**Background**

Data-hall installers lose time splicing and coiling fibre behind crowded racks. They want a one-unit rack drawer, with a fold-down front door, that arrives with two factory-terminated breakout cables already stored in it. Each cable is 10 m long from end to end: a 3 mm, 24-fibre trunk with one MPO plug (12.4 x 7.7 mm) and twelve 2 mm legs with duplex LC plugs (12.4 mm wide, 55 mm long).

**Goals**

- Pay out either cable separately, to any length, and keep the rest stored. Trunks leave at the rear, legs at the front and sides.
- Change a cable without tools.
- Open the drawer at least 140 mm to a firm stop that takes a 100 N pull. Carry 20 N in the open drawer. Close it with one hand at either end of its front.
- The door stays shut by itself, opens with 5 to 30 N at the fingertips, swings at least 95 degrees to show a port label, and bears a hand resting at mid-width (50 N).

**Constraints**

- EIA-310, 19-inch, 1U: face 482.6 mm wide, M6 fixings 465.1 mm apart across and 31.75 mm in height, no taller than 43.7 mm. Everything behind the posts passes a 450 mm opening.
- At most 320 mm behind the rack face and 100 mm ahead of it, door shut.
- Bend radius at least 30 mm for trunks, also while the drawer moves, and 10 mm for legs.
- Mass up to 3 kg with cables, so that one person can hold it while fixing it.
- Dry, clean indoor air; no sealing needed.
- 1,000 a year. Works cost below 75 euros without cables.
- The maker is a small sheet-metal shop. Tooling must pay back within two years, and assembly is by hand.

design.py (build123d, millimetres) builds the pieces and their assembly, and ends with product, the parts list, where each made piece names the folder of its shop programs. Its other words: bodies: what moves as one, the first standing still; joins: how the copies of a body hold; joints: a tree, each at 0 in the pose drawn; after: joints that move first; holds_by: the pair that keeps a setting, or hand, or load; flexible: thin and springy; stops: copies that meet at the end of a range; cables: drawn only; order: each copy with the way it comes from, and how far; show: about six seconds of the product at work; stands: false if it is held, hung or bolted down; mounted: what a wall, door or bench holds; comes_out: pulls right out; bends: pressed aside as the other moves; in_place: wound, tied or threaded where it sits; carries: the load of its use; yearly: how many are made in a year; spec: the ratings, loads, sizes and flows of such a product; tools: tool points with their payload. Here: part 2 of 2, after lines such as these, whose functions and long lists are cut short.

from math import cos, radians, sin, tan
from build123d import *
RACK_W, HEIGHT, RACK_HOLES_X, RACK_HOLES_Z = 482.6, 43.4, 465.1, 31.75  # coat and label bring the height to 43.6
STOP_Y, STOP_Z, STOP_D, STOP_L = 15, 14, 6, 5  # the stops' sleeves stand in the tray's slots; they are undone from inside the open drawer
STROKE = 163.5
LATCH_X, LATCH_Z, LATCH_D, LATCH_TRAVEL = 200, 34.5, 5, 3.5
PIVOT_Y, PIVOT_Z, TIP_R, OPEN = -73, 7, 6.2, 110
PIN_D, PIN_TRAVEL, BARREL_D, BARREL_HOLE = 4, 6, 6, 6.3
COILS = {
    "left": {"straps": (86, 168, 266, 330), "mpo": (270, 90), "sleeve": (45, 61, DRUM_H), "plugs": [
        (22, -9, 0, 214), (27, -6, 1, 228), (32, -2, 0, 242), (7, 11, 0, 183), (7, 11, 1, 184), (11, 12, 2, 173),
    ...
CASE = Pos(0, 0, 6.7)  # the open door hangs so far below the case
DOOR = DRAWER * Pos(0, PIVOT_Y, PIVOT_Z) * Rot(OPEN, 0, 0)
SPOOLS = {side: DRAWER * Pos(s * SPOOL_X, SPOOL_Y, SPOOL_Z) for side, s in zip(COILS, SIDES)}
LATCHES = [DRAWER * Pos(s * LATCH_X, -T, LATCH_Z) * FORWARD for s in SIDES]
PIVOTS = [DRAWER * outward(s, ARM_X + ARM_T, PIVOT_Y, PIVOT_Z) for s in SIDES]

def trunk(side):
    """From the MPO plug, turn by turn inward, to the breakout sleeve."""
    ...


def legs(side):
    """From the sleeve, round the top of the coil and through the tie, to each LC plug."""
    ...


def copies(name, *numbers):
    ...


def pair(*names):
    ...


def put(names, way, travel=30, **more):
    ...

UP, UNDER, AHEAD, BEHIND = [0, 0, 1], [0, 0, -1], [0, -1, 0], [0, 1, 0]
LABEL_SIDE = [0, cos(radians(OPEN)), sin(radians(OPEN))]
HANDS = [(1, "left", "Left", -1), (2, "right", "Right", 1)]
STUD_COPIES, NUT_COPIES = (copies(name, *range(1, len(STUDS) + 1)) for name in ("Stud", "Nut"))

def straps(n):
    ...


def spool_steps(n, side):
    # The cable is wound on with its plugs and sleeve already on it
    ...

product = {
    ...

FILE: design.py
    "joins": [
        ["Rating label-1", "Cover-1", "glue"], ["Port label-1", "Door-1", "glue"],
        # Nuts, standoffs, studs and posts are clinched before the powder coat, and hold by the sheet's metal in their grooves
        *[[nut, "Chassis-1", "press"] for nut in copies("Clinch nut", *range(1, 9)) + copies("Standoff", 1, 2, 3, 4)],
        *[[stud, "Front-1", "press"] for stud in STUD_COPIES],
        *[join for n in (1, 2) for join in (
            [f"Magnet nut-{n}", "Door-1", "press"], [f"Post-{n}", "Tray-1", "press"], [f"Latch grommet-{n}", "Front-1", "snap"],
            [f"Trunk tie-{n}", "Chassis-1", "tie"], [f"Trunk tie-{n + 2}", "Tray-1", "tie"],
            *[[strap, f"Spool-{n}", "tie"] for strap in straps(n)])],  # the straps close by hook and loop
    ],

    "joints": [
        {"name": "drawer", "type": "slide", "on": "case", "moves": "drawer", "at": list((CASE * Pos(0, STOP_Y, STOP_Z)).position), "axis": BEHIND, "range": [0, STROKE]},
        # Shut, the magnets hold the door; open, its weight keeps it on the arms' toes
        {"name": "door", "type": "hinge", "on": "drawer", "moves": "door", "at": list(DOOR.position), "axis": [-1, 0, 0], "range": [0, OPEN], "holds_by": "hand"},
        # A latch stays in or out by its own detent, a pin returns by its own spring, and the door comes off with both pins drawn
        *[joint for n, side, _, s in HANDS for joint in (
            {"name": f"{side} latch", "type": "slide", "on": "drawer", "moves": f"{side} latch", "at": list(LATCHES[n - 1].position), "axis": BEHIND, "range": [0, LATCH_TRAVEL]},
            {"name": f"{side} pin", "type": "slide", "on": "drawer", "moves": f"{side} pin", "at": list(PIVOTS[n - 1].position), "axis": [s, 0, 0], "range": [0, PIN_TRAVEL]},
            {"name": f"{side} lock", "type": "screw", "on": "drawer", "moves": f"{side} lock", "at": list(SPOOLS[side].position), "axis": UP, "pitch": 0.7, "range": [0, 8 * 360], "comes_out": True},
            {"name": f"{side} spool", "type": "hinge", "on": "drawer", "moves": f"{side} spool", "at": list(SPOOLS[side].position), "axis": UP,
             "after": {f"{side} lock": 360}, "holds_by": [f"Thumb screw-{n}", f"Spool-{n}"]})],
    ],
    "stops": [
        {"joint": "drawer", "at": 0, "between": ["Tray-1", "Stop sleeve-1"]}, {"joint": "drawer", "at": STROKE, "between": ["Front-1", "Cover-1"]},
        {"joint": "door", "at": 0, "between": ["Door-1", "Left arm-1"]}, {"joint": "door", "at": OPEN, "between": ["Magnet-1", "Left arm-1"]},
    ],
    "bends": [[f"Latch grommet-{n}", f"Latch plunger-{n}"] for n in (1, 2)],
    # As delivered, wholly on the spools; in use the straps are opened and the ends leave by the front slots and over the shelf
    "cables": [each for side in COILS for each in (trunk(side), *legs(side))],
    "order": [
        {"put": ["Chassis-1"]},
        *[step for n, _, _, s in HANDS for step in (
            put(copies("Clinch nut", *range(4 * n - 3, 4 * n + 1)), [-s, 0, 0]), put(copies("Standoff", 2 * n - 1, 2 * n), [s, 0, 0]),
            put([f"Runner-{n}"], [-s, 0, 0]), put(copies("Runner screw, thread lock", 2 * n - 1, 2 * n), [-s, 0, 0]))],
        {"put": pair("Trunk tie"), "in_place": "wound"},
        *[{"group": f"{side} arm", "steps": [{"put": [f"{hand} arm-1"]}, put([f"Pivot barrel-{n}", f"Pivot pin-{n}"], [s, 0, 0]),
                                              put([f"Pivot nut, thread lock-{n}"], [-s, 0, 0])]} for n, side, hand, s in HANDS],
        {"group": "front", "steps": [{"put": ["Front-1"]}, put(STUD_COPIES, AHEAD),
                                     *[put([f"Latch grommet-{n}", f"Latch plunger-{n}"], AHEAD) for n in (1, 2)],
                                     *[{"put": [f"@{side} arm"], "path": [[0, 12, 0], [40 * s, 0, 0]]} for _, side, _, s in HANDS]]},
        {"group": "door", "steps": [{"put": ["Door-1"]}, put(pair("Magnet nut"), [-c for c in LABEL_SIDE]),
                                    *[put(names, LABEL_SIDE) for names in (["Port label-1"], pair("Magnet"), pair("Magnet screw, thread lock"))]]},
        # A spool is loaded on the bench, with its thumb screw lying in the bore
        *[{"group": f"{side} spool", "steps": [{"put": [f"Spool-{n}"]}, put([f"Thumb screw-{n}"], UP), *spool_steps(n, side)]} for n, side, _, _ in HANDS],
        {"group": "drawer", "steps": [
            {"put": ["Tray-1"]}, put(pair("Post"), UNDER), put(["@front"], AHEAD), put(NUT_COPIES, BEHIND, 10),
            put(["Drawer handle-1"], AHEAD), put(pair("Handle screw"), BEHIND, 15), {"put": copies("Trunk tie", 3, 4), "in_place": "wound"},
            put(["@left spool"], UP, 45), put(["@right spool"], UP, 45),
            put(["@door"], AHEAD, 40, aside={f"Pivot pin-{n}": [s * PIN_TRAVEL, 0, 0] for n, _, _, s in HANDS})]},
        put(["@drawer"], AHEAD, 155),
        *[put([f"{name}-{n}"], [-s, 0, 0], 12) for n, _, _, s in HANDS for name in ("Stop sleeve", "Stop screw")],
        put(["Cover-1"], UP, 50), put(["Rating label-1"], UP),
        *[put(names, [s, 0, 0]) for n, _, hand, s in HANDS for names in (
            [f"Ear-{n}"], copies(f"{hand} hook", 1, 2, 3), [f"Cover screw-{n}", *copies("Ear screw", 2 * n - 1, 2 * n)])],
    ],
    "show": [
        {"move": {"left lock": 360, "right lock": 360}, "seconds": 0.4}, {"move": {"left spool": -360, "right spool": -360}, "seconds": 1.6},
        {"move": {"left lock": 0, "right lock": 0}, "seconds": 0.4}, {"move": {"drawer": STROKE}, "seconds": 1},
        {"move": {"left latch": LATCH_TRAVEL, "right latch": LATCH_TRAVEL}, "seconds": 0.3}, {"move": {"door": OPEN}, "seconds": 0.7},
        {"move": {"door": 0}, "seconds": 0.7}, {"move": {"left latch": 0, "right latch": 0}, "seconds": 0.3}, {"move": {"drawer": 0}, "seconds": 1},
    ],
    "carries": [{"on": ["Tray-1"], "newtons": 20}],
    "stands": False,
    "mounted": pair("Ear"),
    "spec": {
        "size": [RACK_W, None, None],
        "loads": [{"joint": "door", "newtons": 50}],
        "mates": [["Ear-1", "rack 19 1U"], ["LC plug-17", "LC duplex plug"], ["MPO sleeve-1", "MPO plug"]],
        # Both latches free the drawer, for a change of cable; the case itself comes out with four rack screws
        "swap": {"pull": AHEAD, "grip": "Drawer handle-1", "release": "left latch", "tools": False},
    },
}
